A distributor of classroom kits needs a small drawing arm that pupils build themselves and then drive from a phone by Bluetooth. It is a servo-driven pen plotter that draws on a note sheet. Teachers want quick pen changes, and an arm that stops when its supply plug is pulled, even with a computer still connected to the controller.

It stands on an indoor desk and runs for a few minutes at a time. It must take the plug-in controller that the lessons already use: 43 × 18 mm, two rows of 15 pins at 2.54 mm, the rows 15.24 mm apart. Pupils have hex keys, a small screwdriver and a spanner. Presses and glue stay with the maker.

The maker is a small sheet-metal and machine shop. There is no money for moulds or dies, and hand work on each kit must stay short.

| Item | Target or limit |
|---|---|
| Volume | 1,000 kits a year |
| Note sheet | 74 × 76 mm, held along two edges |
| Drawing field | at least 35 × 35 mm |
| Closed figure | ends within 1 mm of its start |
| Pen | hexagonal felt pen, 7.2 mm over flats, 8 mm over corners, 157 mm long, up to 10 g |
| Pen change | by hand, without tools |
| Pen hold | no slip at 5 N along the pen |
| Pen lift | at least 3 mm anywhere in the field |
| Board on the desk | at most 180 × 100 mm; parts above it and leads may overhang |
| Mass, complete | at most 350 g |
| Supply | USB-C charger, 9 V, at most 15 W |
| Factory cost | at most €45 |

## Design

**What the sheet and the pen ask**

The forces are small. I aim for about 0.2 N on the nib. At a friction of 0.3 the drag is 0.06 N, and 97 mm from a shoulder that is 0.006 N·m. Play, moving mass and cost therefore decide more than strength does.

**Design decisions**

1. **A five-bar linkage.** A gantry with 25 mm carriages needs rails of at least 60 mm on both axes, and one axis carries the other's motor. Guides and belts would take too much of €45. A serial arm carries a 13.4 g servo at its elbow and flexes that servo's lead on every stroke. In a five-bar both drive servos stay at the shoulders and no wire runs along a link.

2. **Link lengths from the field's corners.** The shoulders are 45 mm apart, the upper arms 30 mm and the forearms 60 mm. The pen stands 12 mm beyond the wrist, in line with the near forearm. I place the field at x 42 to 77 and y −18 to 17 from the board's centre.
   - Near shoulder to pen: 50 to 97 mm at the corners; the links allow 42 to 102.
   - Far shoulder to wrist: 45 to 83 mm; the links allow 30 to 90.
   - The forearms cross at 67 to 116°, well away from lying in line.

3. **Rock the whole linkage to lift the pen.** A lift servo at the pen would put 13.4 g beside a 7 g pen at full reach. Instead both shoulder servos hang in a cradle that tilts on a crosswise axis, and a third servo on the frame presses its tail down.
   - With the horn turned 42°, the cradle stands about 14° nose up. The nib clears the paper by 4 mm at the near edge of the field and 13 mm at the far edge.
   - While drawing, the horn stands clear and the pen follows the paper.
   - The axis lies 16 mm above the board. At the 18° upper stop a servo's lower corner is 12.6 × sin 18° + 10 × cos 18° = 13.4 mm below the axis, and the cheek's foot is 14 mm below.

4. **A light spring on the nose.** It is stretched 1.7 mm at 0.2 N/mm, so it pulls 0.35 N at 11 mm from the axis. With the links' weight I estimate 0.2 N on the nib, still to be tested. So little force allows no rubbing: the stop screw's head has 0.5 mm on each side in its slot.

5. **Three micro servos.** They cost less than steppers with drivers and homing switches, and they know their angle at switch-on. Each gives 0.06 N·m steadily and 0.18 N·m at stall.
   - Shoulders: 0.006 N·m of drag, so most of the torque is left for acceleration.
   - Lift: an estimated 15 N·mm at the axis is 0.6 N on the tail, 26 mm back. On a 10 mm horn lever that is 0.006 N·m. Both loads are a tenth of the steady torque, so runs of a few minutes are met.

6. **Ball bearings in the loop.** M3 screws in 3.4 mm holes have 0.4 mm of play each. Three such joints add up to 1.2 mm, more than the whole allowance for a closed figure. Flanged 3 × 7 × 3 bearings go into both elbows, the wrist and both tilt pivots. The shoulders run in the servos' own plain bores, which saves parts.

7. **Links stacked 0.5 mm apart.** Spacers of 4 and 1.5 mm set the forearms at two levels below the arms, so they pass over each other. The upper arms are 4 mm 6061, thick enough for a horn pocket and a sunk bearing. The forearms are 2 mm 5052.

8. **A sprung pen clamp.** A clamping screw would need a tool, or a knob that adds moving mass. An acetal hairpin presses the pen into a 120° vee instead. The pen opens the jaw 1.1 mm at an estimated 10 N/mm, so the grip is 11 N. The vee and the jaw together hold 0.3 × (12.7 + 11) = 7 N along the pen.

9. **An acrylic board.** It holds about 64 cm³. In aluminium it would weigh about 95 g more and take the kit from 300 to about 400 g. Screws run in 14 flanged brass inserts bonded in from below, because acrylic threads wear out.

10. **A switching converter.** Three servos at 0.7 A and 0.1 A of logic need 2.2 A at 5 V, or 11 W. A linear regulator would draw the same 2.2 A at 9 V, 19.8 W. At an assumed 85 % efficiency a switching module draws 13 W. A diode lets the servo rail feed the logic but never the reverse, so a computer cannot drive the servos.

**Making 1,000 a year without moulds**

A mould at an assumed €8,000 would add €8 to each kit in the first year. So every piece that is not bought, except the shield, starts as laser-cut flat sheet or plate.

- Base: 5 mm acrylic, laser-cut. Insert holes are drilled from below, with depth set from the top face.
- Cheeks and cradle: 2 mm 5052, folded at 2 mm inside radius. A slot in each bend eases folding. The cheeks' seats are reamed, and the cradle's tilt holes are drilled in line after folding.
- Upper arms: laser-cut, then milled and reamed.
- Forearms: laser-cut; elbow and wrist are finished in one jig.
- Servo plate, shelf and paper strips: laser-cut and tumbled.
- Clamp: laser-cut acetal, tapped, with a milled pen funnel.
- Radio pad: laser-cut from the base's sheet.
- Shield: an etched and soldered FR4 board.
- Bought: servos with horns, bearings, spring, controller, converter, radio, USB-C inlet, connectors and fasteners.

**Leads**

The shoulder leads run to the rear inside the cradle's flaps and flex only with the tilt. All three servo leads pass under the shelf, loop behind the board and drop onto neighbouring pins.

**Assembly and service**

1. The maker bonds the inserts and presses in the bearings.
2. Fit the radio pad, posts and radio, then the near cheek. Its round holes locate the cradle sideways.
3. Screw the servos into the cradle, centre them, fit their horns and hang the cradle on the near pivot.
4. Slide the far cheek into place, fit its pivot nut and only then tighten its slotted foot. Hook on the spring.
5. Add the lift servo on its plate, then the shield and controller, and plug in the leads.
6. Fit the shelf with inlet and converter, and check the 5 V.
7. Clamp the paper, join the links and lay the arms over the horns.
8. Push the pen down to the paper, then 3.4 mm further. At 64 mm from the axis this holds the cradle 3° off its lower stop.

Building takes a 2.5 mm hex key, cross screwdrivers PH0 and PH1, and spanners of 4 and 5.5 mm; the buyer must confirm these sizes. A pen change needs no tool. The controller lifts out of its sockets.

**Check against the brief**

| Target | Verdict |
|---|---|
| 1,000 a year | To be tested with the first lot; no moulds or dies needed. Hand work must be timed: 14 inserts, 5 bearings, at least 117 solder joints |
| Note sheet | Met: two strips lap its edges by 4 mm |
| Field 35 × 35 mm | Met at all four corners |
| Closure within 1 mm | To be tested; servo play decides: 1 mm at 97 mm is 0.6°, and looser servos must be replaced |
| Pen size and 10 g | Met: the vee fits 7.2 mm flats, and 10 g takes the lift to 0.007 of 0.06 N·m |
| Pen change by hand | Met: it pushes in past a sprung jaw |
| Hold 5 N | 7 N estimated when new. Under a pen left in, acetal loses about half its grip in 1,000 h: 3.5 N, missed. The jaw needs a steel spring, then a test |
| Lift 3 mm | Met: 4 mm at the worst edge |
| Board 180 × 100 mm | Met: 160 × 90 mm |
| 350 g | Met: about 300 g |
| 9 V, 15 W | 13 W estimated; to be tested |
| Stops when unplugged | Met: only the USB-C inlet feeds the servos |
| Controller and phone | Controller met: sockets 15.24 mm apart. Phone missed for iPhones, which lack the module's serial profile; fit a Bluetooth LE radio, or ask the buyer which phones count |
| €45 | Not costed; small servos, flat parts and no moulds serve it |

Weak spots:
- The arms hang on the servo outputs without an outer bearing. Pushing in a pen takes about 16 N, so the user must back the clamp with a finger. This stays open until a rest under the clamp takes the push.
- The low nib force makes the tilt sensitive to friction.
- The pen's lean changes by about 4° across the field, and the software must correct for it.
- The lift servo overhangs the board by 16 mm, and its lead by about 50 mm.
- The shelf covers the last three places of the analog header.
- Servo plugs can be put on the wrong way round; they still need keyed plugs and a header shroud to match.

design.py (build123d, millimetres) builds the pieces and their assembly, and ends with product, the parts list, where each made piece names the folder of its shop programs. Its other words: bodies: what moves as one, the first standing still; joins: how the copies of a body hold; joints: a tree, each at 0 in the pose drawn; stops: copies that meet at the end of a range; loops: pins that close a linkage; followers: pushed along until they touch; springs: their two ends; cables: drawn only; order: each copy with the way it comes from, and how far; show: about six seconds of the product at work; yearly: how many are made in a year; spec: the ratings, loads, sizes and flows of such a product; drives: what moves each axis; tools: tool points with their payload. Part 1 of 2:

FILE: design.py
"""Five-bar pen plotter: two servos in a rocking cradle swing the arms, a third lifts the pen."""
import itertools
import math
from functools import cache

from build123d import *


# Sheet, holes and small parts
SHEET, BEND_R = 2, 2
BEND_OUT = BEND_R + SHEET
BEND_K = 0.38
NEUTRAL_R = BEND_R + BEND_K * SHEET
BEND_SLOT_L, BEND_SLOT_W, BEND_SLOT_X = 10.5, 4.5, -5.5  # a slot as wide as each bend eases it
M3, M3_CLOSE, M3_CLEAR, M3_HEAD, M2, M2_CLEAR = 3, 3.1, 3.4, 5.5, 2, 2.2
NUT_H, THIN_NUT_H, LOCK_NUT_H, SMALL_NUT_H, SQUARE_NUT_H, WASHER, SHIM = 2.4, 1.5, 4, 1.6, 1.2, 0.5, 0.3
BEARING_D, BEARING_W, FLANGE_D, FLANGE_T, RACE_D, RACE_PLAY = 7, 3, 8.1, 0.8, 4.3, 0.03  # F683ZZ
SEAT_D, SEAT_PILOT, LEAD_IN = BEARING_D - 0.012, BEARING_D - 0.2, 0.3  # N7: the outer ring is pressed in up to its flange
SHIM_D = 5  # shims and spacers touch the inner ring only
RUNNING_GAP = BEARING_W - FLANGE_T - SHEET + SHIM  # between two sheets that turn on one bearing

# Base, paper and strips
BASE_L, BASE_W, BASE_T, BASE_R = 160, 90, 5, 4
# Acrylic holds no thread for long and bears no wedge: flanged inserts are bonded in from below, flush with the top
INSERT_D, INSERT_L, INSERT_FLANGE_D, INSERT_FLANGE_T = 4, 3.5, 5, 0.6
INSERT_SUNK = 0.3  # the four under the strips end below the top, so that the strips bear on the paper
INSERT_HOLE, INSERT_RECESS = INSERT_D + 0.1, INSERT_FLANGE_D + 0.1
PAPER_L, PAPER_W, PAPER_T = 74, 76, 0.1
STRIP_X, STRIP_Y, STRIP_L, STRIP_PITCH, STRIP_REACH, STRIP_LUG_R = 45.8, 41, 61, 43, 7, 3.2

# MG90S micro servo, from its shaft and the underside of its ears
SERVO_L, SERVO_W, SERVO_MID, SERVO_BELOW, SERVO_ABOVE = 22.8, 12.2, 5.3, 18.5, 4
EAR_L, EAR_T, EAR_PITCH, TOWER_D, TOWER_H = 32.2, 2, 28, 11.8, 10
EAR_HOLES = (SERVO_MID - EAR_PITCH / 2, SERVO_MID + EAR_PITCH / 2)
SPLINE_D, SPLINE_ROOT, SPLINE_TEETH, SPLINE_L, SPLINE_TOP, JOURNAL_D = 4.8, 4.4, 20, 3, 14, 5.4  # 32.5 overall
SERVO_PLAY, LEAD_Z = 0.3, -15.5

# The single-arm horn that comes with each servo, from the end of the spline
HORN_L, HORN_HUB_D, HORN_ROOT_W, HORN_TIP_D, HORN_T, HORN_FACE, HORN_WEB = 14, 7, 6.4, 4, 1.5, 1.2, 0.7
SOCKET_PLAY, SOCKET_DEPTH = 0.04, 2.5

# Cheeks and servo plate, from the tilt axis: x forward, y up
PIVOT_X, MID_Y, PIVOT_Z = -2.5, -8, 21
FOOT_Y = BASE_T - PIVOT_Z
BEND_Y = FOOT_Y + BEND_OUT
BOSS_R, RELIEF_X, RELIEF_W, NOTCH_W, TOE_X, TOE_Y = 6, 4.5, 2.5, 3.2, 15, -13.5
CHEEK_REAR, CHEEK_TOP, FAR_CHEEK_REAR, FAR_CHEEK_TOP = -15.5, 8, -16.5, 6.5
FOOT_L, FOOT_HOLE = 11.6, 3.2  # from the cheek's face
NEAR_FOOT = [(-12, 5.2), (0.5, 5.2)]  # its holes, along the cheek and from it
FAR_FOOT = [(-18, 7.5), (0.5, 7.5)]  # a 6.35 bit passes the spacers and the tilt screw's head
FAR_FOOT_REAR, FOOT_SLOT = -22, 4.2  # slots across set this cheek to the cradle as bent
SPACER_L, SPACER_HOLES = 11, [(-11, 3), (-11, -6)]
SUNK_SCREW, STOP_SCREW = SPACER_HOLES  # from inside the far cheek; the lower one's head is the cradle's stop
SUNK_HEAD, SINK_D = 5.6, 5.8  # DIN 965 M3
LIFT_SHAFT, PLATE_REAR, KEY_HOLE_D, PLATE_NOTCHES, PLATE_NOTCH_W = (-36, 3), -47, 6, (6.5, -18), 4
SPRING_FOOT = (11.8, -9.5)

# Cradle, from the middle of the tilt axis
TILT = 6  # nose up, with the pen on the paper
TILT_STOPS, STOP_PLAY = (-3, 12), 0.5  # from there, the ends of a slot in the far flap meet the stop screw
CRADLE_HALF, CRADLE_TOP, CRADLE_REAR, CRADLE_FRONT, FLAP_FRONT = 37, 12.5, -16.5, 6.5, 3.5
FLAP_TOP, TOP_HALF = CRADLE_TOP - BEND_OUT, CRADLE_HALF - BEND_OUT
SHOULDER_X, SHOULDER_Y = -6.5, 22.5
SERVO_Z = CRADLE_TOP - SHEET - EAR_T
SPRING_EAR, SPRING_EAR_R, TAIL_X, TAIL_TOP, TAIL_BOTTOM = (11.3, 5.8), 4, -28, 7.8, -11
CHEEK_IN = CRADLE_HALF + RUNNING_GAP
PLATE_Y = MID_Y + CHEEK_IN + SHEET + SPACER_L

# Pen lift
HORN_ANGLE = 47
SPRING_D, SPRING_WIRE, SPRING_COILS = 4.5, 0.4, 16
HOOK_L, HOOK_TURN, HOOK_GAP, HOOK_OFFSET = 4.3, 190, 1.4, 0.55  # open hooks, each between a sheet and a washer

# Five-bar linkage
ARM_L, ARM_T, ARM_HOLE_X, ARM_HOLE_D, END_R = 30, 4, 21, 5, 5.3
FOREARM_L, FOREARM_W, PEN_OFFSET = 60, 7, 12
NEAR_ANGLE, FAR_ANGLE = -40.5, 48
POCKET_PLAY = 0.05  # each arm is keyed by its horn, which lies in a pocket underneath
FLANGE_RECESS, ELBOW_SEAT_L = FLANGE_D + 0.1, BEARING_W + 0.5
ARM_Z = SERVO_Z + SPLINE_TOP + HORN_FACE - HORN_T
PLAIN_Z = ARM_Z - RUNNING_GAP - SHEET
PEN_ARM_Z = PLAIN_Z - RUNNING_GAP - SHEET
FAR_SPACER_L = ARM_T - BEARING_W + RUNNING_GAP
NEAR_SPACER_L = FAR_SPACER_L + SHEET + RUNNING_GAP  # lets one forearm pass under the other
WRIST_COLLAR_D, WRIST_COLLAR_L = 8, 1
HEAD_SIDE, HEAD_START, HEAD_END = -11.5, 6, 20.5  # from the wrist
CLAMP_T, CLAMP_HOLES = 6, [(9.3, -8.2), (17.3, -8.2)]
PEN_D, PEN_FLATS = 8, 7.2
VEE_ANGLE, VEE_RELIEF = 120, 0.6  # the seat takes two flats of a hexagonal pen, or a round one of 7 to 8
PEN_GRIP, JAW_LEAN = 1.1, 4  # how far the pen springs the jaw open, and the angle that it turns through
FUNNEL_D, FUNNEL_Y, FUNNEL_ANGLE = 8.4, 0.5, 60  # the pen's lead-in, mostly on the jaw
NIB_L, NOSE_L, NOSE_STEP, BARREL_L, PEN_CAP_L = 3.2, 16.5, 2.3, 130, 7

# Shield and controller; header pins are 0.64 square at 2.54
PITCH, PIN, PIN_HOLE, PCB = 2.54, 0.64, 1, 1.6
CONTACT_W, CONTACT_GRIP, CONTACT_LIP = 1.7, 0.6, 0.5
HEADER_H, PIN_ABOVE, PIN_BELOW, SOCKET_H, PLUG_H, POWER_PLUG_H = 2.5, 6, 3, 8.5, 14, 7.5
SHIELD_X, SHIELD_Y, SHIELD_L, SHIELD_W = -50.5, -12.3, 54, 58
SHIELD_TOP = BASE_T + PCB
SHIELD_HOLES = [(-75, -37.5), (-26.3, -38), (-59.3, 13.5), (-31.4, 13.5)]
COLLAR_L, BOARD_HOLE = 2, 3.2
ROW_Y, NANO_X, NANO_PINS, NANO_L, NANO_W = -37.6, -51.2, 15, 43, 18
NANO_Y, NANO_Z = ROW_Y + (NANO_PINS - 1) * PITCH / 2, SHIELD_TOP + SOCKET_H + HEADER_H
NANO_ROWS = [(NANO_X + side * 3 * PITCH, ROW_Y) for side in (-1, 1)]
DIGITAL_X, DIGITAL_PINS, ANALOG_X, ANALOG_Y, ANALOG_PINS = -67.3, 16, -34.5, -10, 8
DIGITAL_ROWS = [(DIGITAL_X + k * PITCH, ROW_Y) for k in (-1, 0, 1)]  # ground, 5 V, signal
ANALOG_ROWS = [(ANALOG_X + k * PITCH, ANALOG_Y) for k in (1, 0, -1)]
PORT_PINS, PORT_ROWS = 4, [(DIGITAL_X - 2 * PITCH, 4), (NANO_ROWS[1][0], 4)]  # serial, I2C
SERVO_PINS_Y = [ROW_Y + k * PITCH for k in (6, 5, 4)]  # D9, D10, D11
JACK = (-35.8, -28.5)
JACK_LEGS = [(0, 0, 0), (0, -6, 0), (4.7, -3, 90)]
PIN_WINDOWS = [[(-70.9, -39.3), (-56.8, -39.3), (-56.8, 3), (-68, 3), (-68, 13.5), (-74.4, 13.5), (-74.4, 0), (-70.9, 0)],
               [(-45.6, -39.3), (-33, -39.3), (-29.5, -35), (-29.5, 9.3), (-40, 9.3), (-40, 13.5), (-45.6, 13.5)]]

# Shelf, converter, inlet and radio
POST_X, RADIO_Y, POST_PITCH, POST_D, POST_L, POST_STUD, POST_TAP = -75.3, 30, 16, 5, 10, 8, 6
PAD_T, PAD_HOLE = 5, 3.6
POSTS = [(POST_X, RADIO_Y + side * POST_PITCH / 2) for side in (-1, 1)]
PAD_TOP = BASE_T + PAD_T
SHELF_Z = PAD_TOP + POST_L
SHELF_REAR, SHELF_EDGE, PAD_FRONT = -79, 41.7, -48
CONVERTER, CONVERTER_L, CONVERTER_W = (-48, 14), 43, 20.5
CONVERTER_HOLES, CONVERTER_PAD, PAD_SOLDER = [(-15, 7.8), (15, -7.8)], (19.7, 8.3), 0.4
CONVERTER_SCREWS = [(CONVERTER[0] + x, CONVERTER[1] + y) for x, y in CONVERTER_HOLES]
CONVERTER_Z = SHELF_Z + SHEET + COLLAR_L
REGULATOR, INDUCTOR, DIODE, CAPACITOR_X = (-6.8, 3.5), (5.5, -3), (-9, -7.7), 17.2
INDUCTOR_W = 10
INLET, INLET_PITCH, INLET_T, INLET_NOTCH, INLET_BACK = (-62.3, 38), 15, 1.2, 9.6, 31
USB_C, USB_C_L, USB_C_Z = (8.94, 3.2, 1.3), 7.3, -1.5  # the shell's width, height and corner, its length, and its middle from the shelf
INLET_SCREWS = [(INLET[0] + side * INLET_PITCH / 2, INLET[1]) for side in (-1, 1)]
RADIO_X, RADIO_L, RADIO_W, RADIO_T, TAPE_T = -71, 27, 15, 1.2, 1
RADIO_PIN_Z = PAD_TOP + TAPE_T + RADIO_T + HEADER_H / 2
WIRE_D, WIRE_PITCH, WIRE_POCKET = 1.1, 1.15, 0.4

UP = (Align.CENTER, Align.CENTER, Align.MIN)
DOWN = (Align.CENTER, Align.CENTER, Align.MAX)


def rounded(*corners):
    """An outline through corners (x, y), or (x, y, radius) where they are rounded."""
    with BuildSketch() as outline:
        with BuildLine():
            Polyline(*[corner[:2] for corner in corners], close=True)
        make_face()
        for x, y, radius in (corner for corner in corners if len(corner) == 3):
            fillet(outline.vertices().sort_by_distance((x, y, 0))[0], radius)
    face = outline.face()
    return Sketch([face if face.normal_at().Z > 0 else -face])


def spline_outline(play=0):
    """The servo's 4.8 mm spline of 20 teeth."""
    radii = ((SPLINE_D + play) / 2, (SPLINE_ROOT + play) / 2)
    turns = [math.pi * k / SPLINE_TEETH for k in range(2 * SPLINE_TEETH)]
    return [(radii[k % 2] * math.cos(a), radii[k % 2] * math.sin(a)) for k, a in enumerate(turns)]


def slotted_bend(x0, x1):
    """A quarter bend about the x axis, from +y to +z, with its slot."""
    spread = math.tan(BEND_SLOT_W / 2 / NEUTRAL_R)
    diagonal = Plane(origin=(BEND_SLOT_X, 0, 0), x_dir=(1, 0, 0), z_dir=(0, 1, 1))
    with BuildPart() as bend:
        with BuildSketch(Plane.XY):
            with Locations((x0, BEND_R)):
                Rectangle(x1 - x0, SHEET, align=Align.MIN)
        revolve(axis=Axis.X, revolution_arc=90)
        for reach in (BEND_R / 2, BEND_OUT + 1):
            with BuildSketch(diagonal.offset(reach)):
                straight, half = (BEND_SLOT_L - BEND_SLOT_W) / 2, reach * spread
                with BuildLine():
                    for side in (-1, 1):
                        Line((-straight, side * half), (straight, side * half))
                        waist = side * (straight + 2 / 3 * BEND_SLOT_W)
                        Bezier((side * straight, -half), (waist, -0.8 * half), (waist, 0.8 * half), (side * straight, half))
                make_face()
        loft(ruled=True, mode=Mode.SUBTRACT)
    return bend.part


# ---------------------------------------------------------------- base and frame

NEAR_CHEEK_Y, FAR_CHEEK_Y = MID_Y - CHEEK_IN, MID_Y + CHEEK_IN + SHEET
FOOT_SCREWS = [(PIVOT_X + x, cheek_y + y) for cheek_y, foot in ((NEAR_CHEEK_Y, NEAR_FOOT), (FAR_CHEEK_Y, FAR_FOOT)) for x, y in foot]
STRIP_SCREWS = [(STRIP_X + end * STRIP_PITCH / 2, side * STRIP_Y) for side in (-1, 1) for end in (-1, 1)]
FLUSH_INSERTS = FOOT_SCREWS + SHIELD_HOLES + POSTS
BASE_INSERTS = FLUSH_INSERTS + STRIP_SCREWS
FLUSH_RECESS, STRIP_RECESS = BASE_T - INSERT_L, BASE_T - INSERT_L - INSERT_SUNK


def base_outline():
    with BuildSketch() as outline:
        RectangleRounded(BASE_L, BASE_W, BASE_R)
        for window in PIN_WINDOWS:  # room for the shield's solder pins
            add(rounded(*[(x, y, 1.2) for x, y in window]), mode=Mode.SUBTRACT)
    return outline.sketch


@cache
def make_base():
    with BuildPart() as base:
        extrude(base_outline(), BASE_T)
        for spots, depth in ((FLUSH_INSERTS, FLUSH_RECESS), (STRIP_SCREWS, STRIP_RECESS)):
            with Locations(*spots), Locations(Plane.XY.reverse()):
                CounterBoreHole(INSERT_HOLE / 2, INSERT_RECESS / 2, depth, BASE_T)
    return base.part


def strip_outline():
    """The paper lies on the side of +y."""
    half, lug = STRIP_L / 2, STRIP_PITCH / 2
    with BuildSketch() as outline:
        add(rounded((-half, STRIP_REACH, 1), (-half, 2, 1), (2 - half, 0.3, 1), (-lug, 0.3), (-lug, -1),
                    (lug, -1), (lug, 0.3), (half - 2, 0.3, 1), (half, 2, 1), (half, STRIP_REACH, 1)))
        with GridLocations(STRIP_PITCH, 0, 2, 1):
            Circle(STRIP_LUG_R)
        fillet(outline.vertices().filter_by(lambda v: v.Y < 0.4 and abs(abs(v.X) - lug) < STRIP_LUG_R), 1)
        with GridLocations(STRIP_PITCH, 0, 2, 1):
            Circle(M3_CLEAR / 2, mode=Mode.SUBTRACT)
    return outline.sketch


@cache
def make_paper_strip():
    with BuildPart() as strip:
        extrude(strip_outline(), SHEET)
    return strip.part


CHEEK_FRONT = [(2.2, CHEEK_TOP, 1.5), (2.2, 5.7, 1), (BOSS_R, 3.5, 5), (BOSS_R, -1.5, 1.2), (TOE_X, -1.5, 1.5), (TOE_X, TOE_Y, 3)]
RELIEF = [(RELIEF_X + NOTCH_W, TOE_Y, 1), (RELIEF_X + NOTCH_W, BEND_Y + 1.5, 1.1), (RELIEF_X, BEND_Y + 1.5, 1.1)]


def near_cheek_outline():
    return rounded((CHEEK_REAR, BEND_Y), (CHEEK_REAR, CHEEK_TOP, 1.5), *CHEEK_FRONT, *RELIEF, (RELIEF_X, BEND_Y))


def far_cheek_outline():
    toe = SPRING_FOOT[1] + 3.5
    return rounded((FAR_CHEEK_REAR, BEND_Y), (FAR_CHEEK_REAR, FAR_CHEEK_TOP - 2.5, 1), (FAR_CHEEK_REAR + 2.5, FAR_CHEEK_TOP, 1),
                   (BOSS_R, FAR_CHEEK_TOP, BOSS_R), (BOSS_R, toe, 1.5), (TOE_X + 0.3, toe, 3.4), (TOE_X + 0.3, TOE_Y, 3.4),
                   *RELIEF, (RELIEF_X, BEND_Y))


def near_foot_outline():
    """From the end of the bend toward -y."""
    end = BEND_R - FOOT_L
    return rounded((CHEEK_REAR, 0), (RELIEF_X, 0), (RELIEF_X, end, 2), (CHEEK_REAR, end, 2))


def far_foot_outline():
    """Likewise, with a wing that reaches back under the lift servo."""
    end = BEND_R - FOOT_L
    with BuildSketch() as outline:
        add(rounded((FAR_CHEEK_REAR, 0), (RELIEF_X, 0), (RELIEF_X, end, 2), (FAR_FOOT_REAR, end, 2), (FAR_FOOT_REAR, -1.2, 2),
                    (FAR_CHEEK_REAR, -1.2, 1)))
        with Locations(*[(x, BEND_R - y) for x, y in FAR_FOOT]):
            SlotOverall(FOOT_SLOT, FOOT_HOLE, rotation=90, mode=Mode.SUBTRACT)
    return outline.sketch


def cheek(outline, rear, foot, entry):
    """An upright with the seat of a tilt bearing, which enters at z = entry, and a foot bent toward -z."""
    with BuildPart() as part:
        extrude(outline, SHEET)
        with Locations(Pos(0, BEND_Y, -BEND_R) * Rot(90, 0, 0)):
            add(slotted_bend(rear, RELIEF_X))
        with BuildSketch(Plane(origin=(0, FOOT_Y + SHEET, -BEND_R), x_dir=(1, 0, 0), z_dir=(0, -1, 0))):
            add(foot)
        extrude(amount=SHEET)
        with Locations(Plane.XY.offset(SHEET) if entry else Plane.XY.reverse()):
            CounterSinkHole(SEAT_D / 2, SEAT_D / 2 + LEAD_IN, SHEET, 90)
    return part.part


@cache
def make_near_cheek():
    with BuildPart() as near:
        add(cheek(near_cheek_outline(), CHEEK_REAR, near_foot_outline(), SHEET))
        with Locations(*[Plane((x, FOOT_Y, -y), z_dir=(0, -1, 0)) for x, y in NEAR_FOOT]):
            Hole(FOOT_HOLE / 2, SHEET)
    return near.part


@cache
def make_far_cheek():
    with BuildPart() as far:
        add(cheek(far_cheek_outline(), FAR_CHEEK_REAR, far_foot_outline(), 0))
        with Locations((*SPRING_FOOT, SHEET)):
            Hole(M3 / 2, SHEET)
        with Locations((*SUNK_SCREW, SHEET)):
            CounterSinkHole(M3_CLEAR / 2, SINK_D / 2, SHEET, 90)
        with Locations((*STOP_SCREW, SHEET)):
            Hole(M3_CLOSE / 2, SHEET)
    return far.part


LIFT_EARS = [(LIFT_SHAFT[0] + x, LIFT_SHAFT[1]) for x in EAR_HOLES]


def servo_plate_outline():
    mid, half = LIFT_SHAFT[0] + SERVO_MID, SERVO_L / 2 + SERVO_PLAY
    floor = LIFT_SHAFT[1] - SERVO_W / 2 - SERVO_PLAY
    lip = PLATE_NOTCH_W / 2
    notches = [(x + step, y, 1) for x in PLATE_NOTCHES for step, y in ((lip, TOE_Y), (lip - 1, BEND_Y), (1 - lip, BEND_Y), (-lip, TOE_Y))]
    with BuildSketch() as outline:
        add(rounded((PLATE_REAR, TOE_Y, 1), (PLATE_REAR, CHEEK_TOP, 1), (mid - half, CHEEK_TOP, 0.5), (mid - half, floor, 0.5),
                    (mid + half, floor, 0.5), (mid + half, CHEEK_TOP, 0.5), *CHEEK_FRONT, *notches))
        Circle(KEY_HOLE_D / 2, mode=Mode.SUBTRACT)  # the tilt screw and its key pass through
        with Locations(SPRING_FOOT, *SPACER_HOLES):
            Circle(M3_CLEAR / 2, mode=Mode.SUBTRACT)
        with Locations(*LIFT_EARS):
            Circle(M2_CLEAR / 2, mode=Mode.SUBTRACT)
    return outline.sketch


@cache
def make_servo_plate():
    with BuildPart() as plate:
        extrude(servo_plate_outline(), SHEET)
    return plate.part


# ---------------------------------------------------------------- cradle

SHOULDER_EARS = [(SHOULDER_X, side * (SHOULDER_Y - x)) for side in (-1, 1) for x in EAR_HOLES]


def cradle_top_outline():
    front = [(FLAP_FRONT, TOP_HALF), (CRADLE_FRONT, TOP_HALF - 3, 1), (CRADLE_FRONT, 5, 1), (CRADLE_FRONT - 1.5, 3, 1)]
    with BuildSketch() as outline:
        add(rounded((CRADLE_REAR, -TOP_HALF), (CRADLE_REAR, TOP_HALF), *front, *[(x, -y, *r) for x, y, *r in front[::-1]]))
        with Locations((SHOULDER_X, 0)), GridLocations(0, 2 * (SHOULDER_Y - SERVO_MID), 1, 2):
            RectangleRounded(SERVO_W + 2 * SERVO_PLAY, SERVO_L + 2 * SERVO_PLAY, 1, mode=Mode.SUBTRACT)
    return outline.sketch


def near_flap_outline():
    return rounded((CRADLE_REAR, FLAP_TOP), (CRADLE_REAR, -BOSS_R, 3), (BOSS_R, -BOSS_R, BOSS_R), (BOSS_R, 3, 4),
                   (FLAP_FRONT, 5, 1), (FLAP_FRONT, FLAP_TOP))


def far_flap_outline():
    """With the tail that the horn presses, the ear for the spring, and the slot round the stop screw's head."""
    x, y, r = *SPRING_EAR, SPRING_EAR_R
    reach, bearing = math.hypot(*STOP_SCREW), math.degrees(math.atan2(STOP_SCREW[1], STOP_SCREW[0]))
    slack = math.degrees(STOP_PLAY / reach)
    with BuildSketch() as outline:
        add(rounded((CRADLE_REAR, FLAP_TOP), (CRADLE_REAR, 5.5, 2), (TAIL_X + 5, 5.5, 1), (TAIL_X + 3, TAIL_TOP, 1.5),
                    (TAIL_X, TAIL_TOP, 1.8), (TAIL_X, 3, 2), (-19, -2, 3), (-16, TAIL_BOTTOM, 5), (-8, TAIL_BOTTOM, 4), (-4, -BOSS_R, 3),
                    (BOSS_R, -BOSS_R, BOSS_R), (BOSS_R, y - r, 1),
                    (x + r, y - r, r - 0.1), (x + r, y + r, r - 0.1), (FLAP_FRONT + RELIEF_W, y + r, 1),
                    (FLAP_FRONT + RELIEF_W, FLAP_TOP - 1.5, 1.1), (FLAP_FRONT, FLAP_TOP - 1.5, 1.1), (FLAP_FRONT, FLAP_TOP)))
        with BuildLine(mode=Mode.PRIVATE) as swing:
            CenterArc((0, 0), reach, bearing - TILT - TILT_STOPS[1] + slack, TILT_STOPS[1] - TILT_STOPS[0] - 2 * slack)
        SlotArc(swing.edge(), M3_HEAD + 2 * STOP_PLAY, mode=Mode.SUBTRACT)
    return outline.sketch


@cache
def make_cradle():
    with BuildPart() as cradle:
        with BuildSketch(Plane.XY.offset(CRADLE_TOP - SHEET)):
            add(cradle_top_outline())
            with Locations(*SHOULDER_EARS):
                Circle(M2_CLEAR / 2, mode=Mode.SUBTRACT)
        extrude(amount=SHEET)
        with Locations(Pos(0, TOP_HALF, FLAP_TOP), Pos(0, -TOP_HALF, FLAP_TOP) * Rot(90, 0, 0)):
            add(slotted_bend(CRADLE_REAR, FLAP_FRONT))
        with BuildSketch(Plane.XZ.offset(CRADLE_HALF - SHEET)):
            add(near_flap_outline())
        extrude(amount=SHEET)
        with BuildSketch(Plane.XZ.offset(-CRADLE_HALF)):
            add(far_flap_outline())
            with Locations(SPRING_EAR):
                Circle(M3 / 2, mode=Mode.SUBTRACT)
        extrude(amount=SHEET)
        with Locations(*[Plane((0, side * CRADLE_HALF, 0), z_dir=(0, side, 0)) for side in (-1, 1)]):
            CounterSinkHole(M3_CLOSE / 2, M3_CLOSE / 2 + LEAD_IN, SHEET, 90)
    return cradle.part


# ---------------------------------------------------------------- links

def upper_arm_outline(side):
    """From the shoulder along x; side is that of the broad flank, which faces outward."""
    corners = [(ARM_L, -END_R), (-6.5, -4.3, 4), (-6.5, 3, 3), (2.5, 11.3, 4), (ARM_L + 1.2, END_R - 0.14)]
    with BuildSketch() as outline:
        add(rounded(*[(x, side * y, *r) for x, y, *r in corners]))
        with Locations((ARM_L, 0)):
            Circle(END_R)
        with Locations((ARM_HOLE_X, 0)):
            Circle(ARM_HOLE_D / 2, mode=Mode.SUBTRACT)
    return outline.sketch


def horn_outline(play=0):
    """Hub and blade, from the servo's shaft along x."""
    root, tip = HORN_ROOT_W / 2 + play, HORN_TIP_D / 2 + play
    taper = math.asin((root - tip) / HORN_L)
    x, y = math.sin(taper), math.cos(taper)
    with BuildSketch() as outline:
        Circle(HORN_HUB_D / 2 + play)
        with BuildLine():
            flanks = Polyline((HORN_L + tip * x, tip * y), (root * x, root * y), (root * x, -root * y), (HORN_L + tip * x, -tip * y))
            ThreePointArc(flanks @ 1, (HORN_L + tip, 0), flanks @ 0)
        make_face()
    return outline.sketch


@cache
def make_far_arm():
    with BuildPart() as arm:
        extrude(upper_arm_outline(1), ARM_T)
        extrude(horn_outline(POCKET_PLAY), HORN_T, dir=(0, 0, 1), mode=Mode.SUBTRACT)
        underside = arm.faces().sort_by(Axis.Z)[0]
        chamfer(underside.inner_wires().sort_by(SortBy.LENGTH)[-1].edges(), LEAD_IN)
        Hole(M2_CLEAR / 2)
        with Locations((ARM_L, 0, ARM_T)):  # the bearing's flange lies flush
            CounterBoreHole(SEAT_PILOT / 2, FLANGE_RECESS / 2, FLANGE_T, ARM_T)
        with Locations((ARM_L, 0, ARM_T - FLANGE_T)):
            CounterSinkHole(SEAT_D / 2, SEAT_D / 2 + LEAD_IN, ELBOW_SEAT_L - FLANGE_T, 90)
    return arm.part


@cache
def make_near_arm():
    with BuildPart() as arm:
        add(make_far_arm())
        mirror(about=Plane.XZ, mode=Mode.REPLACE)
    return arm.part


def plain_forearm_outline():
    with BuildSketch() as outline:
        Rectangle(FOREARM_L, FOREARM_W, align=(Align.MIN, Align.CENTER))
        with Locations((0, 0), (FOREARM_L, 0)):
            Circle(END_R)
        fillet(outline.vertices().filter_by(lambda v: abs(abs(v.Y) - FOREARM_W / 2) < 0.01), 2)
    return outline.sketch


@cache
def make_plain_forearm():
    with BuildPart() as forearm:
        extrude(plain_forearm_outline(), SHEET)
        Hole(M3 / 2)
        with Locations((FOREARM_L, 0, SHEET)):
            CounterSinkHole(SEAT_D / 2, SEAT_D / 2 + LEAD_IN, SHEET, 90)
    return forearm.part


def pen_forearm_outline():
    """The head hooks round the pen and carries the clamp."""
    with BuildSketch() as outline:
        add(plain_forearm_outline())
        with Locations((FOREARM_L, 0)):
            add(rounded((-10, 0), (-10, -FOREARM_W / 2), (-6, -FOREARM_W / 2, 2), (HEAD_START, HEAD_SIDE, 2),
                        (HEAD_END, HEAD_SIDE, 2.5), (HEAD_END, 0, 1)))
            with Locations((PEN_OFFSET, 0)):
                Circle(PEN_D / 2 + 0.5, mode=Mode.SUBTRACT)
            with Locations(*CLAMP_HOLES):
                Circle(M3_CLEAR / 2, mode=Mode.SUBTRACT)
    return outline.sketch


@cache
def make_pen_forearm():
    with BuildPart() as forearm:
        extrude(pen_forearm_outline(), SHEET)
        with Locations((0, 0), (FOREARM_L, 0)):
            Hole(M3 / 2)
    return forearm.part


def pen_clamp_outline():
    """From the wrist: a hairpin round the wrist's nut, whose jaw on the side of +y springs the pen into a vee."""
    half = math.radians(VEE_ANGLE / 2)
    root = -PEN_FLATS / 2 / math.sin(half)
    vee = lambda x: root + abs(x - PEN_OFFSET) / math.tan(half)
    jaw = lambda x: PEN_D / 2 - PEN_GRIP - (x - PEN_OFFSET) * math.tan(math.radians(JAW_LEAN))
    window = [(5.6, -8.4, 1), (-8.2, 0.8, 4), (1, 6, 4)]  # it tapers the bow, for an even stress
    with BuildSketch() as outline:
        add(rounded((-16, 0.8, 7), (HEAD_START, HEAD_SIDE, 2), (HEAD_END, HEAD_SIDE, 2.5), (HEAD_END, vee(HEAD_END), 1),
                    (PEN_OFFSET, root), (HEAD_START, vee(HEAD_START), 0.8), *window,
                    (8.5, jaw(8.5), 3), (17.5, jaw(17.5), 1), (HEAD_END + 0.5, 9, 1), (2, 11, 6)))
        with Locations((PEN_OFFSET, root)):
            Circle(VEE_RELIEF, mode=Mode.SUBTRACT)
    return outline.sketch


@cache
def make_pen_clamp():
    with BuildPart() as clamp:
        extrude(pen_clamp_outline(), CLAMP_T)
        with Locations(*CLAMP_HOLES):
            Hole(M3 / 2)
        with Locations((PEN_OFFSET, FUNNEL_Y, CLAMP_T)):
            CounterSinkHole(1, FUNNEL_D / 2, CLAMP_T, FUNNEL_ANGLE)
    return clamp.part


# ---------------------------------------------------------------- shelf, pad and shield

def shelf_outline():
    x0, x1, near = INLET[0] - INLET_NOTCH / 2, INLET[0] + INLET_NOTCH / 2, POSTS[0][1] - 4.5
    x, y = CONVERTER_SCREWS[1]
    with BuildSketch() as outline:
        add(rounded((SHELF_REAR, near, 2), (SHELF_REAR, SHELF_EDGE, 2), (x0, SHELF_EDGE, 0.5), (x0, INLET_BACK, 1), (x1, INLET_BACK, 1),
                    (x1, SHELF_EDGE, 0.5), (-52, SHELF_EDGE, 1), (-52, 29, 2), (x + 4, y + 6, 3), (x + 4, y - 3.7, 3),
                    (x - 7, y - 3.7, 3), (-66, near, 3)))
        with Locations(*POSTS, *CONVERTER_SCREWS):
            Circle(M3_CLEAR / 2, mode=Mode.SUBTRACT)
        with Locations(*INLET_SCREWS):
            Circle(M2_CLEAR / 2, mode=Mode.SUBTRACT)
    return outline.sketch


@cache
def make_shelf():
    with BuildPart() as shelf:
        extrude(shelf_outline(), SHEET)
    return shelf.part


def radio_pad_outline():
    with BuildSketch() as outline:
        with Locations(((SHELF_REAR + PAD_FRONT) / 2 - 0.25, RADIO_Y)):
            RectangleRounded(PAD_FRONT - SHELF_REAR + 0.5, POST_PITCH + 8.4, 2.5)
        with Locations(*POSTS):
            Circle(PAD_HOLE / 2, mode=Mode.SUBTRACT)
    return outline.sketch


@cache
def make_radio_pad():
    with BuildPart() as pad:
        extrude(radio_pad_outline(), PAD_T)
    return pad.part


def row(count, x=0, y=0):
    return [(x, y + k * PITCH) for k in range(count)]


HEADER_ROWS = {"Digital header": (DIGITAL_PINS, DIGITAL_ROWS), "Analog header": (ANALOG_PINS, ANALOG_ROWS), "Port header": (PORT_PINS, PORT_ROWS)}
HEADER_GRID = [pin for count, starts in HEADER_ROWS.values() for start in starts for pin in row(count, *start)]
SOCKET_GRID = [pin for start in NANO_ROWS for pin in row(NANO_PINS, *start)]


@cache
def make_shield():
    with BuildPart() as shield:
        with BuildSketch():
            with Locations((SHIELD_X, SHIELD_Y)):
                Rectangle(SHIELD_L, SHIELD_W)
            with Locations(*SHIELD_HOLES):
                Circle(BOARD_HOLE / 2, mode=Mode.SUBTRACT)
            with Locations(*SOCKET_GRID, *HEADER_GRID):
                Circle(PIN_HOLE / 2, mode=Mode.SUBTRACT)
            with Locations(*[Location((JACK[0] + x, JACK[1] + y), turn) for x, y, turn in JACK_LEGS]):
                SlotOverall(3, PIN_HOLE, mode=Mode.SUBTRACT)
        extrude(amount=PCB)
    return shield.part


# ---------------------------------------------------------------- servos, horn, spring and bearings

@cache
def make_servo_case():
    with BuildPart() as case:
        with BuildSketch(Plane.XY.offset(-SERVO_BELOW)), Locations((SERVO_MID, 0)):
            RectangleRounded(SERVO_L, SERVO_W, 1)
        extrude(amount=SERVO_BELOW + SERVO_ABOVE)
        chamfer(case.edges().group_by(Axis.Z)[0], 0.4)
        for seam in (4 - SERVO_BELOW, -2):  # where the three shells meet
            with BuildSketch(Plane.XY.offset(seam)), Locations((SERVO_MID, 0)):
                Rectangle(SERVO_L + 1, SERVO_W + 1)
                RectangleRounded(SERVO_L - 0.4, SERVO_W - 0.4, 0.8, mode=Mode.SUBTRACT)
            extrude(amount=0.2, mode=Mode.SUBTRACT)
        with BuildSketch(), Locations((SERVO_MID, 0)):
            RectangleRounded(EAR_L, SERVO_W - 0.4, 2)
            with GridLocations(EAR_PITCH, 0, 2, 1):
                Circle(M2_CLEAR / 2, mode=Mode.SUBTRACT)
        extrude(amount=EAR_T)
        with BuildSketch():  # the gear tower
            Circle(TOWER_D / 2)
            SlotCenterPoint((3, 0), (6, 0), 5.5)
        extrude(amount=TOWER_H)
        fillet(case.edges().group_by(Axis.Z)[-1], 0.5)
        with Locations((0, 0, TOWER_H)):
            Hole(JOURNAL_D / 2 + 0.02, 4)
        with Locations((SERVO_MID - SERVO_L / 2, 0, LEAD_Z)):  # the lead's grommet
            Box(1, 4, 2)
        with Locations((SERVO_MID, 0, -SERVO_BELOW)), GridLocations(SERVO_L - 3.4, SERVO_W - 3.4, 2, 2):  # case screws
            Cylinder(1.2, 0.8, align=UP, mode=Mode.SUBTRACT)
            Cylinder(0.9, 0.8, align=UP)
            with PolarLocations(0, 2, angular_range=180):
                Box(1.2, 0.3, 0.4, align=UP, mode=Mode.SUBTRACT)
    return case.part


@cache
def make_servo_output():
    with BuildPart() as output:
        with Locations((0, 0, TOWER_H - 4)):
            Cylinder(JOURNAL_D / 2, SPLINE_TOP - SPLINE_L - TOWER_H + 4, align=UP)
        with BuildSketch(Plane.XY.offset(SPLINE_TOP)):
            Polygon(*spline_outline(), align=None)
        extrude(amount=-SPLINE_L)
        with Locations((0, 0, SPLINE_TOP)):
            Hole(M2 / 2, 5)
    return output.part


@cache
def make_horn():
    """The servo's own single arm; z = 0 bears on the end of the spline."""
    with BuildPart() as horn:
        with BuildSketch(Plane.XY.offset(HORN_FACE)):
            add(horn_outline())
            with Locations((HORN_L - 5, 0)), GridLocations(2, 0, 6, 1):
                Circle(0.5, mode=Mode.SUBTRACT)
        extrude(amount=-HORN_T)
        with Locations((0, 0, HORN_FACE)):
            Cylinder(HORN_HUB_D / 2, HORN_FACE + SOCKET_DEPTH, align=DOWN)
            CounterBoreHole(M2_CLEAR / 2, 2.3, HORN_FACE - HORN_WEB)
        with BuildSketch():
            Polygon(*spline_outline(SOCKET_PLAY), align=None)
        extrude(amount=-SOCKET_DEPTH, mode=Mode.SUBTRACT)
    return horn.part


@cache
def make_spring():
    """As fitted, from the axis of its lower screw; a hook lies round each screw."""
    radius, body = (SPRING_D - SPRING_WIRE) / 2, SPRING_SPAN - 2 * HOOK_L
    eye = radius - (SPRING_WIRE + M3) / 2
    with BuildPart() as spring:
        with BuildLine() as coil:
            Helix(body / SPRING_COILS, body, radius, (0, 0, HOOK_L))
        with BuildSketch(Plane(coil.line @ 0, z_dir=coil.line % 0)):
            Circle(SPRING_WIRE / 2)
        sweep(is_frenet=True)
        for root, centre, turn in ((HOOK_L, eye, -HOOK_TURN), (HOOK_L + body, SPRING_SPAN - eye, HOOK_TURN)):
            with Locations((radius, 0, root)):
                Sphere(0.6 * SPRING_WIRE)
            with BuildLine(Plane.XZ):
                Line((radius, root), (radius, centre))
                CenterArc((0, centre), radius, 0, turn)
            with BuildSketch(Plane.XY.offset(root)), Locations((radius, 0)):
                Circle(SPRING_WIRE / 2)
            sweep()
    return spring.part


@cache
def make_bearing_outer():
    with BuildPart() as ring:
        Cylinder(BEARING_D / 2, BEARING_W, align=UP)
        chamfer(ring.edges().sort_by(Axis.Z)[0], 0.1)
        with Locations((0, 0, BEARING_W)):
            Cylinder(FLANGE_D / 2, FLANGE_T, align=DOWN)
        Hole((RACE_D + RACE_PLAY) / 2)
        with Locations(Plane.XY.offset(BEARING_W), Plane.XY.reverse()):  # the shields lie below the faces
            Cylinder(3.1, 0.2, align=DOWN, mode=Mode.SUBTRACT)
    return ring.part


@cache
def sleeve(outside, bore, length, align=UP):
    with BuildPart() as part:
        Cylinder(outside / 2, length, align=align)
        Hole(bore / 2)
    return part.part


def make_bearing_inner():
    return sleeve(RACE_D, M3, BEARING_W)


# ---------------------------------------------------------------- fasteners

@cache
def make_cap_screw(length):
    with BuildPart() as screw:
        Cylinder(M3_HEAD / 2, 3, align=UP)
        chamfer(screw.edges().sort_by(Axis.Z)[-1], 0.25)
        Cylinder(M3 / 2, length, align=DOWN)
        chamfer(screw.edges().sort_by(Axis.Z)[0], 0.35)
        with BuildSketch(Plane.XY.offset(3)):
            RegularPolygon(1.25, 6, major_radius=False)
        extrude(amount=-1.6, mode=Mode.SUBTRACT)
    return screw.part


@cache
def make_sunk_screw(length):
    with BuildPart() as screw:
        Cone(M3 / 2, SUNK_HEAD / 2, (SUNK_HEAD - M3) / 2, align=DOWN)
        Cylinder(M3 / 2, length, align=DOWN)
        with BuildSketch(), PolarLocations(0, 2, angular_range=180):
            Rectangle(2.8, 0.7)
        extrude(amount=-1, mode=Mode.SUBTRACT)
    return screw.part


@cache
def make_pan_screw(length):
    with BuildPart() as screw:
        Cylinder(2, 1.6, align=UP)
        fillet(screw.edges().sort_by(Axis.Z)[-1], 0.85)
        Cylinder(M2 / 2, length, align=DOWN)
        with BuildSketch(Plane.XY.offset(1.6)), PolarLocations(0, 2, angular_range=180):
            Rectangle(2, 0.5)
        extrude(amount=-0.9, mode=Mode.SUBTRACT)
    return screw.part


@cache
def hexagon(flats, bore, height):
    with BuildPart() as nut:
        with BuildSketch():
            RegularPolygon(flats / 2, 6, major_radius=False)
        extrude(amount=height)
        with BuildSketch(Plane.XZ):
            edge, corner = 0.1 * flats, 0.6 * flats
            Polygon((bore / 2, 0), (corner - edge, 0), (corner, 0.6 * edge), (corner, height - 0.6 * edge),
                    (corner - edge, height), (bore / 2, height), align=None)
        revolve(axis=Axis.Z, mode=Mode.INTERSECT)
    return nut.part


def make_nut():
    return hexagon(5.5, M3, NUT_H)


def make_thin_nut():
    return hexagon(5.5, M3, THIN_NUT_H)


def make_small_nut():
    return hexagon(4, M2, SMALL_NUT_H)


@cache
def make_square_nut():
    with BuildPart() as nut:
        Box(4, 4, SQUARE_NUT_H, align=UP)  # the servo's end wall keeps it from turning
        Hole(M2 / 2)
    return nut.part


@cache
def make_post():
    with BuildPart() as post:
        add(sleeve(POST_D, M3, POST_L))  # round, so the radio's plug passes between two at any angle
        with Locations((0, 0, POST_L - POST_TAP)):
            Cylinder(M3 / 2, POST_L - POST_TAP + POST_STUD, align=DOWN)
    return post.part


@cache
def make_lock_nut():
    with BuildPart() as nut:
        add(make_nut())
        with Locations((0, 0, NUT_H)):
            Cone(2.6, 2.2, LOCK_NUT_H - NUT_H, align=UP)
        Hole(M3 / 2)
    return nut.part


@cache
def make_insert():
    with BuildPart() as insert:
        Cylinder(INSERT_D / 2, INSERT_L, align=DOWN)  # over its knurl
        with Locations((0, 0, -INSERT_L)):
            Cylinder(INSERT_FLANGE_D / 2, INSERT_FLANGE_T, align=DOWN)
        Hole(M3 / 2)
    return insert.part


def make_shim():
    return sleeve(SHIM_D, M3_CLOSE, SHIM)


def make_washer():
    return sleeve(7, 3.2, WASHER)


def make_plate_spacer():
    return sleeve(6, M3, SPACER_L)


def make_collar():
    return sleeve(6, 3.2, COLLAR_L)


def make_elbow_spacer(length):
    return sleeve(SHIM_D, M3_CLOSE, length)


def make_wrist_collar():
    return sleeve(WRIST_COLLAR_D, M3_CLOSE, WRIST_COLLAR_L)


# ---------------------------------------------------------------- pen and paper

@cache
def make_pen_barrel():
    with BuildPart() as barrel:
        with BuildSketch():
            RegularPolygon(PEN_FLATS / 2, 6, major_radius=False)
            Circle(PEN_D / 2, mode=Mode.INTERSECT)
        extrude(amount=BARREL_L)
    return barrel.part


@cache
def make_pen_nose():
    with BuildPart() as nose:
        Cone(1.8, 3.5, NOSE_L - NOSE_STEP, align=DOWN)
        Cylinder(1.4, NOSE_L, align=DOWN)
    return nose.part


@cache
def make_pen_nib():
    with BuildPart() as nib:
        Cylinder(1.1, NIB_L, align=UP)
        fillet(nib.edges().sort_by(Axis.Z)[0], 1)
    return nib.part


@cache
def make_pen_plug():
    with BuildPart() as plug:
        Cone(PEN_FLATS / 2, 3.2, 1.5, align=UP)
        Cylinder(3.1, PEN_CAP_L, align=UP)
        fillet(plug.edges().sort_by(Axis.Z)[-1], 0.6)
    return plug.part


@cache
def make_paper():
    with BuildPart() as paper:
        Box(PAPER_L, PAPER_W, PAPER_T, align=UP)
    return paper.part


# ---------------------------------------------------------------- connectors

@cache
def make_header(count):
    with BuildPart() as header:
        with BuildSketch():
            with Locations((0, (count - 1) * PITCH / 2)):
                Rectangle(HEADER_H - 0.6, count * PITCH - 0.1)
            with Locations(*row(count)):
                Rectangle(HEADER_H, PITCH - 0.6)
                Rectangle(CONTACT_GRIP, CONTACT_GRIP, mode=Mode.SUBTRACT)
        extrude(amount=HEADER_H)
    return header.part


@cache
def make_header_pin():
    with BuildPart() as pin:
        with Locations((0, 0, -PIN_BELOW)):
            Box(PIN, PIN, PIN_BELOW + HEADER_H + PIN_ABOVE, align=UP)
    return pin.part


@cache
def make_socket_strip():
    with BuildPart() as strip:
        with Locations((0, (NANO_PINS - 1) * PITCH / 2)):
            Box(HEADER_H, NANO_PINS * PITCH, SOCKET_H, align=UP)
        with Locations(*row(NANO_PINS)):
            Box(CONTACT_W, CONTACT_W, SOCKET_H - CONTACT_LIP, align=UP, mode=Mode.SUBTRACT)
            Box(PIN_HOLE, PIN_HOLE, SOCKET_H, align=UP, mode=Mode.SUBTRACT)
    return strip.part


@cache
def make_socket_contact():
    with BuildPart() as contact:
        Box(CONTACT_W, CONTACT_W, SOCKET_H - CONTACT_LIP, align=UP)
        Box(PIN, PIN, PIN_BELOW, align=DOWN)
        with Locations((0, 0, SOCKET_H)):
            Box(CONTACT_GRIP, CONTACT_GRIP, PIN_ABOVE + 0.5, align=DOWN, mode=Mode.SUBTRACT)
    return contact.part


def plug_cavities(count, height):
    """For pins along y; the contacts go in from above."""
    with BuildPart() as cavities:
        with Locations(*row(count)):
            Box(PIN_HOLE, PIN_HOLE, height, align=UP)
        with Locations(*[(x, y, CONTACT_LIP) for x, y in row(count)]):
            Box(CONTACT_W, CONTACT_W, height, align=UP)
    return cavities.part


@cache
def make_plug(count):
    with BuildPart() as plug:
        with Locations((0, (count - 1) * PITCH / 2)):
            Box(HEADER_H, count * PITCH - 0.04, PLUG_H, align=UP)
        with Locations(*[(HEADER_H / 2, y, PLUG_H / 2) for _, y in row(count)]):  # a latch window for each contact
            Box(0.4, 1.4, 2.5, mode=Mode.SUBTRACT)
        add(plug_cavities(count, PLUG_H), mode=Mode.SUBTRACT)
    return plug.part


@cache
def make_power_plug():
    """XH housing. Its ribbed side overhangs the end of the header; turned round, it lands on the next pins and will not go on."""
    with BuildPart() as plug:
        with Locations((-0.45, PITCH / 2)):
            Box(4.1, 5.7, POWER_PLUG_H, align=UP)
            with Locations((0, 0, POWER_PLUG_H)):
                Box(4.1, 7.3, 0.8, align=DOWN)
        with Locations((-2.5, PITCH / 2)), GridLocations(0, 4.3, 1, 2):
            Box(1.4, 0.8, POWER_PLUG_H - 1.5, align=UP)
        with Locations(*[(-2.5, y, 2.2) for _, y in row(2)]):  # a latch window for each contact
            Box(1, 0.9, 2, mode=Mode.SUBTRACT)
        add(plug_cavities(2, POWER_PLUG_H), mode=Mode.SUBTRACT)
    return plug.part

@cache
def make_plug_contact(height=PLUG_H):
    with BuildPart() as contact:
        with Locations((0, 0, CONTACT_LIP)):
            Box(CONTACT_W, CONTACT_W, height - CONTACT_LIP - WIRE_POCKET, align=UP)
        Box(CONTACT_GRIP, CONTACT_GRIP, PIN_ABOVE + 0.2, align=UP, mode=Mode.SUBTRACT)
    return contact.part


JACK_MOUTH, JACK_BORE, JACK_DEPTH = Plane(origin=(0, -13.7, 6.5), x_dir=(1, 0, 0), z_dir=(0, -1, 0)), 6.3, 10


@cache
def make_jack():
    """For a 5.5 x 2.1 plug, from -y; the origin is the centre pin's leg."""
    with BuildPart() as jack:
        with BuildSketch(JACK_MOUTH):
            Circle(4)
            with Locations((0, -3.25)):
                Rectangle(9, 6.5)
        extrude(amount=-14.2)
        with BuildSketch(JACK_MOUTH), Locations((0, -1)):
            Rectangle(9, 11)
        extrude(amount=-3.5)
        with BuildSketch(JACK_MOUTH):
            Circle(JACK_BORE / 2)
        extrude(amount=-JACK_DEPTH, mode=Mode.SUBTRACT)
        with Locations(*[Location((x, y, 2), (0, 0, turn)) for x, y, turn in JACK_LEGS]):
            Box(2.2, 0.5, 2 + PIN_BELOW, align=DOWN)
    return jack.part


@cache
def make_jack_pin():
    with BuildPart() as pin:
        with Locations(JACK_MOUTH.offset(-JACK_DEPTH)):
            Cylinder(1, JACK_DEPTH - 1, align=UP)
        fillet(pin.edges().sort_by(Axis.Y)[0], 0.8)
    return pin.part


@cache
def make_jack_leaf():
    """The contact for the plug's sleeve."""
    with BuildPart() as leaf:
        with BuildSketch(JACK_MOUTH.offset(-JACK_DEPTH)), Locations((0, -2.4)):
            Rectangle(3.4, 0.3)
        extrude(amount=JACK_DEPTH - 1.5)
    return leaf.part


# ---------------------------------------------------------------- bought modules

NANO_GRID = [(x - NANO_X, y - NANO_Y) for x, y in SOCKET_GRID]
ICSP_Y, CHIP_Y, BUTTON_Y, USB_Y, LAMP_Y, RESONATOR = 19.5, -5.5, 5.5, -18.3, 11.5, (-3.6, -0.4)


@cache
def make_nano_board():
    with BuildPart() as board:
        with BuildSketch():
            Rectangle(NANO_W, NANO_L)
            with Locations(*NANO_GRID):
                Rectangle(PIN, PIN, mode=Mode.SUBTRACT)
            with GridLocations(6 * PITCH, 16 * PITCH, 2, 2):
                Circle(0.7, mode=Mode.SUBTRACT)
        extrude(amount=PCB)
    return board.part


@cache
def make_nano_lamp():
    with BuildPart() as lamp:
        Box(1.2, 2, 0.7, align=UP)
    return lamp.part


@cache
def make_nano_resonator():
    with BuildPart() as resonator:
        Box(3.2, 1.3, 0.9, align=UP)
    return resonator.part


@cache
def make_nano_pin():
    with BuildPart() as pin:
        with Locations((0, 0, PCB)):
            Box(PIN, PIN, PCB + HEADER_H + PIN_ABOVE, align=DOWN)
            Cone(0.85, 0.3, 1.4, align=UP)
    return pin.part


@cache
def make_nano_strip():
    with BuildPart() as strip:
        with BuildSketch():
            Rectangle(HEADER_H, NANO_PINS * PITCH)
            with GridLocations(0, PITCH, 1, NANO_PINS):
                Rectangle(PIN, PIN, mode=Mode.SUBTRACT)
        extrude(amount=-HEADER_H)
    return strip.part


@cache
def make_nano_chip():
    """TQFP-32."""
    with BuildPart() as chip:
        Box(7, 7, 1.2, align=UP)
        with PolarLocations(0, 2, angular_range=180), GridLocations(0, 0.8, 1, 8):
            Box(9, 0.35, 0.5, align=UP)
    return chip.part


@cache
def make_nano_button():
    with BuildPart() as button:
        Box(5.5, 3.6, 1.7, align=UP)
        Box(3, 1.5, 2.5, align=UP)
    return button.part


@cache
def make_nano_header():
    with BuildPart() as header:
        Box(3 * PITCH, 2 * PITCH - 1, HEADER_H, align=UP)
        with GridLocations(PITCH, PITCH, 3, 2):
            Box(PIN, PIN, HEADER_H + PIN_ABOVE, align=UP)
    return header.part


@cache
def make_nano_usb():
    """Mini-B socket, open toward -y."""
    with BuildPart() as usb:
        with BuildSketch(Plane.XZ.offset(4.5)) as shell:
            Polygon((-3.2, 0), (3.2, 0), (3.85, 1.6), (3.85, 4), (-3.85, 4), (-3.85, 1.6), align=None)
        extrude(amount=-9)
        with BuildSketch(Plane.XZ.offset(4.5)):
            offset(shell.sketch_local, -0.4, kind=Kind.INTERSECTION)
            with Locations((0, 2.4)):
                Rectangle(5, 1, mode=Mode.SUBTRACT)
        extrude(amount=-6, mode=Mode.SUBTRACT)
        with Locations((0, -2.2, 4)), GridLocations(5, 0, 2, 1):  # slits on both sides of the one spring tongue
            Box(0.5, 2.6, 1, mode=Mode.SUBTRACT)
        with BuildSketch(Plane.XY.offset(4)), Locations((0, -1.3)):
            Trapezoid(3.6, 4.4, 80)
            with Locations((0, -0.3)):
                Trapezoid(2.5, 3.8, 80, mode=Mode.SUBTRACT)
        extrude(amount=-0.5, mode=Mode.SUBTRACT)
    return usb.part


@cache
def make_converter_board():
    with BuildPart() as board:
        with BuildSketch():
            Rectangle(CONVERTER_L, CONVERTER_W)
            with Locations(*CONVERTER_HOLES):
                Circle(BOARD_HOLE / 2, mode=Mode.SUBTRACT)
            with Locations((6, 7.5)), GridLocations(PITCH, 0, 3, 1):  # the place of a trimmer, left empty
                Circle(PIN_HOLE / 2, mode=Mode.SUBTRACT)
        extrude(amount=PCB)
    return board.part


@cache
def make_regulator():
    """TO-263, on its lead frame."""
    with BuildPart() as body:
        with Locations((0, 0, 1.2)):
            Box(10, 8.6, 3.2, align=UP)
        chamfer(body.edges().group_by(Axis.Z)[-1], 0.4)
    return body.part


@cache
def make_regulator_leads():
    with BuildPart() as leads:
        with Locations((0, 0.9)):
            Box(9.6, 10.4, 1.2, align=UP)
        for k in range(-2, 3):
            with BuildSketch(Plane.YZ.offset(1.7 * k)):
                Polygon((-4.3, 0.7), (-4.8, 0.7), (-4.8, 2.2), (-5.9, 2.2), (-7, 0), (-9, 0), (-9, 0.5), (-7.3, 0.5),
                        (-6.2, 2.7), (-4.3, 2.7), align=None)
            extrude(amount=0.4, both=True)
    return leads.part


@cache
def make_inductor():
    with BuildPart() as inductor:
        with BuildSketch():
            RectangleRounded(INDUCTOR_W, INDUCTOR_W, 2.5)
        extrude(amount=4)
        with BuildSketch(Plane.XY.offset(4)):
            Circle(4.4)
            Circle(4, mode=Mode.SUBTRACT)
        extrude(amount=-0.4, mode=Mode.SUBTRACT)
    return inductor.part


@cache
def make_inductor_terminal():
    """From the inductor's side, outward along y."""
    with BuildPart() as terminal:
        Box(2.6, 0.3, 3.6, align=(Align.CENTER, Align.MIN, Align.MIN))
        Box(2.6, 1.2, 0.4, align=(Align.CENTER, Align.MIN, Align.MIN))
    return terminal.part


@cache
def make_converter_pad():
    with BuildPart() as pad:
        Box(3, 3, PAD_SOLDER, align=UP)
        chamfer(pad.edges().group_by(Axis.Z)[-1], 0.3)
    return pad.part


@cache
def make_capacitor():
    with BuildPart() as can:
        Cylinder(3.15, 7.7, align=UP)
        fillet(can.edges().sort_by(Axis.Z)[-1], 0.4)
        with Locations((0, 0, 1.6)):
            Torus(3.3, 0.4, mode=Mode.SUBTRACT)
    return can.part


@cache
def make_diode():
    with BuildPart() as diode:
        Box(4.3, 2.6, 2.1, align=UP)
        Box(5.2, 1.4, 1, align=UP)
    return diode.part


INLET_MOUTH = Plane(origin=(0, 5, USB_C_Z), x_dir=(1, 0, 0), z_dir=(0, 1, 0))


@cache
def make_inlet_housing():
    """Moulded over the socket and its circuit. From the middle between its ears, whose z = 0 lies against the shelf."""
    with BuildPart() as housing:
        with BuildSketch():
            SlotCenterToCenter(INLET_PITCH, 4.2)
            with GridLocations(INLET_PITCH, 0, 2, 1):
                Circle(M2_CLEAR / 2, mode=Mode.SUBTRACT)
        extrude(amount=-INLET_T)
        with Locations((0, -3)):
            Box(10, 13, 3.8, align=DOWN)
        with Locations((0, -1.2)):  # it stands up into the shelf's notch
            Box(INLET_NOTCH - 0.5, 9.4, 0.8, align=UP)
        with BuildSketch(INLET_MOUTH):
            RectangleRounded(*USB_C)
        extrude(amount=-USB_C_L, mode=Mode.SUBTRACT)
    return housing.part


@cache
def make_inlet_socket():
    """USB-C, 8.34 x 2.56 inside, open toward +y."""
    with BuildPart() as socket:
        with BuildSketch(INLET_MOUTH):
            RectangleRounded(*USB_C)
        extrude(amount=-USB_C_L)
        with BuildSketch(INLET_MOUTH):
            RectangleRounded(8.34, 2.56, 1.1)
            Rectangle(6.7, 0.7, mode=Mode.SUBTRACT)
        extrude(amount=-6.2, mode=Mode.SUBTRACT)
    return socket.part


@cache
def make_radio():
    """From the middle of the edge with its four pins."""
    with BuildPart() as radio:
        with Locations((RADIO_L / 2, 0)):
            Box(RADIO_L, RADIO_W, RADIO_T, align=UP)
        with Locations((RADIO_L - 10, 0, RADIO_T)):
            Box(19, RADIO_W - 2, 0.8, align=UP)
            Box(4, 4, 1.6, align=UP)
            with GridLocations(1.5, RADIO_W - 2, 11, 2):  # the module's solder joints
                Cylinder(0.45, 0.6, align=UP)
        with Locations((HEADER_H / 2, 0, RADIO_T)):
            Box(HEADER_H, PORT_PINS * PITCH, HEADER_H, align=UP)
        with Locations((-PIN_ABOVE / 2, 0, RADIO_T + HEADER_H / 2)), GridLocations(0, PITCH, 1, PORT_PINS):
            Box(PIN_ABOVE, PIN, PIN)
    return radio.part


@cache
def make_radio_tape():
    with BuildPart() as tape:
        Box(20, RADIO_W - 2, TAPE_T, align=UP)
    return tape.part


# ---------------------------------------------------------------- where things stand

def point(place, *local):
    return tuple((place * Pos(*local)).position)


def link(start, end, z):
    """A link's place in the cradle: from start, with x toward end."""
    return CRADLE * Pos(start.X, start.Y, z) * Rot(0, 0, math.degrees(math.atan2(end.Y - start.Y, end.X - start.X)))


TO_NEAR, TO_FAR, FLIP, QUARTER = Rot(90, 0, 0), Rot(-90, 0, 0), Rot(180, 0, 0), Rot(0, 0, 90)
CRADLE = Pos(PIVOT_X, MID_Y, PIVOT_Z) * Rot(0, -TILT, 0)
NEAR_CHEEK, FAR_CHEEK, PLATE = (Pos(PIVOT_X, y, PIVOT_Z) * TO_NEAR for y in (NEAR_CHEEK_Y, FAR_CHEEK_Y, PLATE_Y + SHEET))
FLAPS = [CRADLE * Pos(0, -CRADLE_HALF, 0) * TO_NEAR, CRADLE * Pos(0, CRADLE_HALF, 0) * TO_FAR]  # outer faces, z outward
SERVOS = [CRADLE * Pos(SHOULDER_X, side * SHOULDER_Y, SERVO_Z) * Rot(0, 0, -side * 90) for side in (-1, 1)]
SERVOS.append(PLATE * Pos(*LIFT_SHAFT, SHEET))
HORN = SERVOS[2] * Pos(0, 0, SPLINE_TOP) * Rot(0, 0, HORN_ANGLE)

near_shoulder, far_shoulder = Vector(SHOULDER_X, -SHOULDER_Y), Vector(SHOULDER_X, SHOULDER_Y)
near_elbow = near_shoulder + Vector(ARM_L, 0).rotate(Axis.Z, NEAR_ANGLE)
far_elbow = far_shoulder + Vector(ARM_L, 0).rotate(Axis.Z, FAR_ANGLE)
span = far_elbow - near_elbow
wrist = near_elbow + (span.normalized() * FOREARM_L).rotate(Axis.Z, -math.degrees(math.acos(span.length / 2 / FOREARM_L)))
NEAR_ARM, FAR_ARM = link(near_shoulder, near_elbow, ARM_Z), link(far_shoulder, far_elbow, ARM_Z)
PEN_ARM, PLAIN_ARM = link(near_elbow, wrist, PEN_ARM_Z), link(far_elbow, wrist, PLAIN_Z)
WRIST = PEN_ARM * Pos(FOREARM_L, 0, 0)
ARM_HORNS = [arm * Pos(0, 0, HORN_T - HORN_FACE) for arm in (NEAR_ARM, FAR_ARM)]
BEARINGS = [*[flap * Pos(0, 0, SHIM) for flap in FLAPS], *[arm * Pos(ARM_L, 0, ARM_T - BEARING_W) for arm in (NEAR_ARM, FAR_ARM)],
            WRIST * Pos(0, 0, SHEET + SHIM)]
PEN_DROP = (point(WRIST, PEN_OFFSET, 0, 0)[2] - BASE_T - PAPER_T - 0.01) / math.cos(math.radians(TILT))
PEN_TIP = WRIST * Pos(PEN_OFFSET, 0, -PEN_DROP)
PEN = PEN_TIP * Pos(0, 0, NIB_L + NOSE_L) * Rot(0, 0, -30)

SPRING_PINS = [CRADLE * Pos(SPRING_EAR[0], CRADLE_HALF, SPRING_EAR[1]) * TO_FAR, FAR_CHEEK * Pos(*SPRING_FOOT, 0) * FLIP]
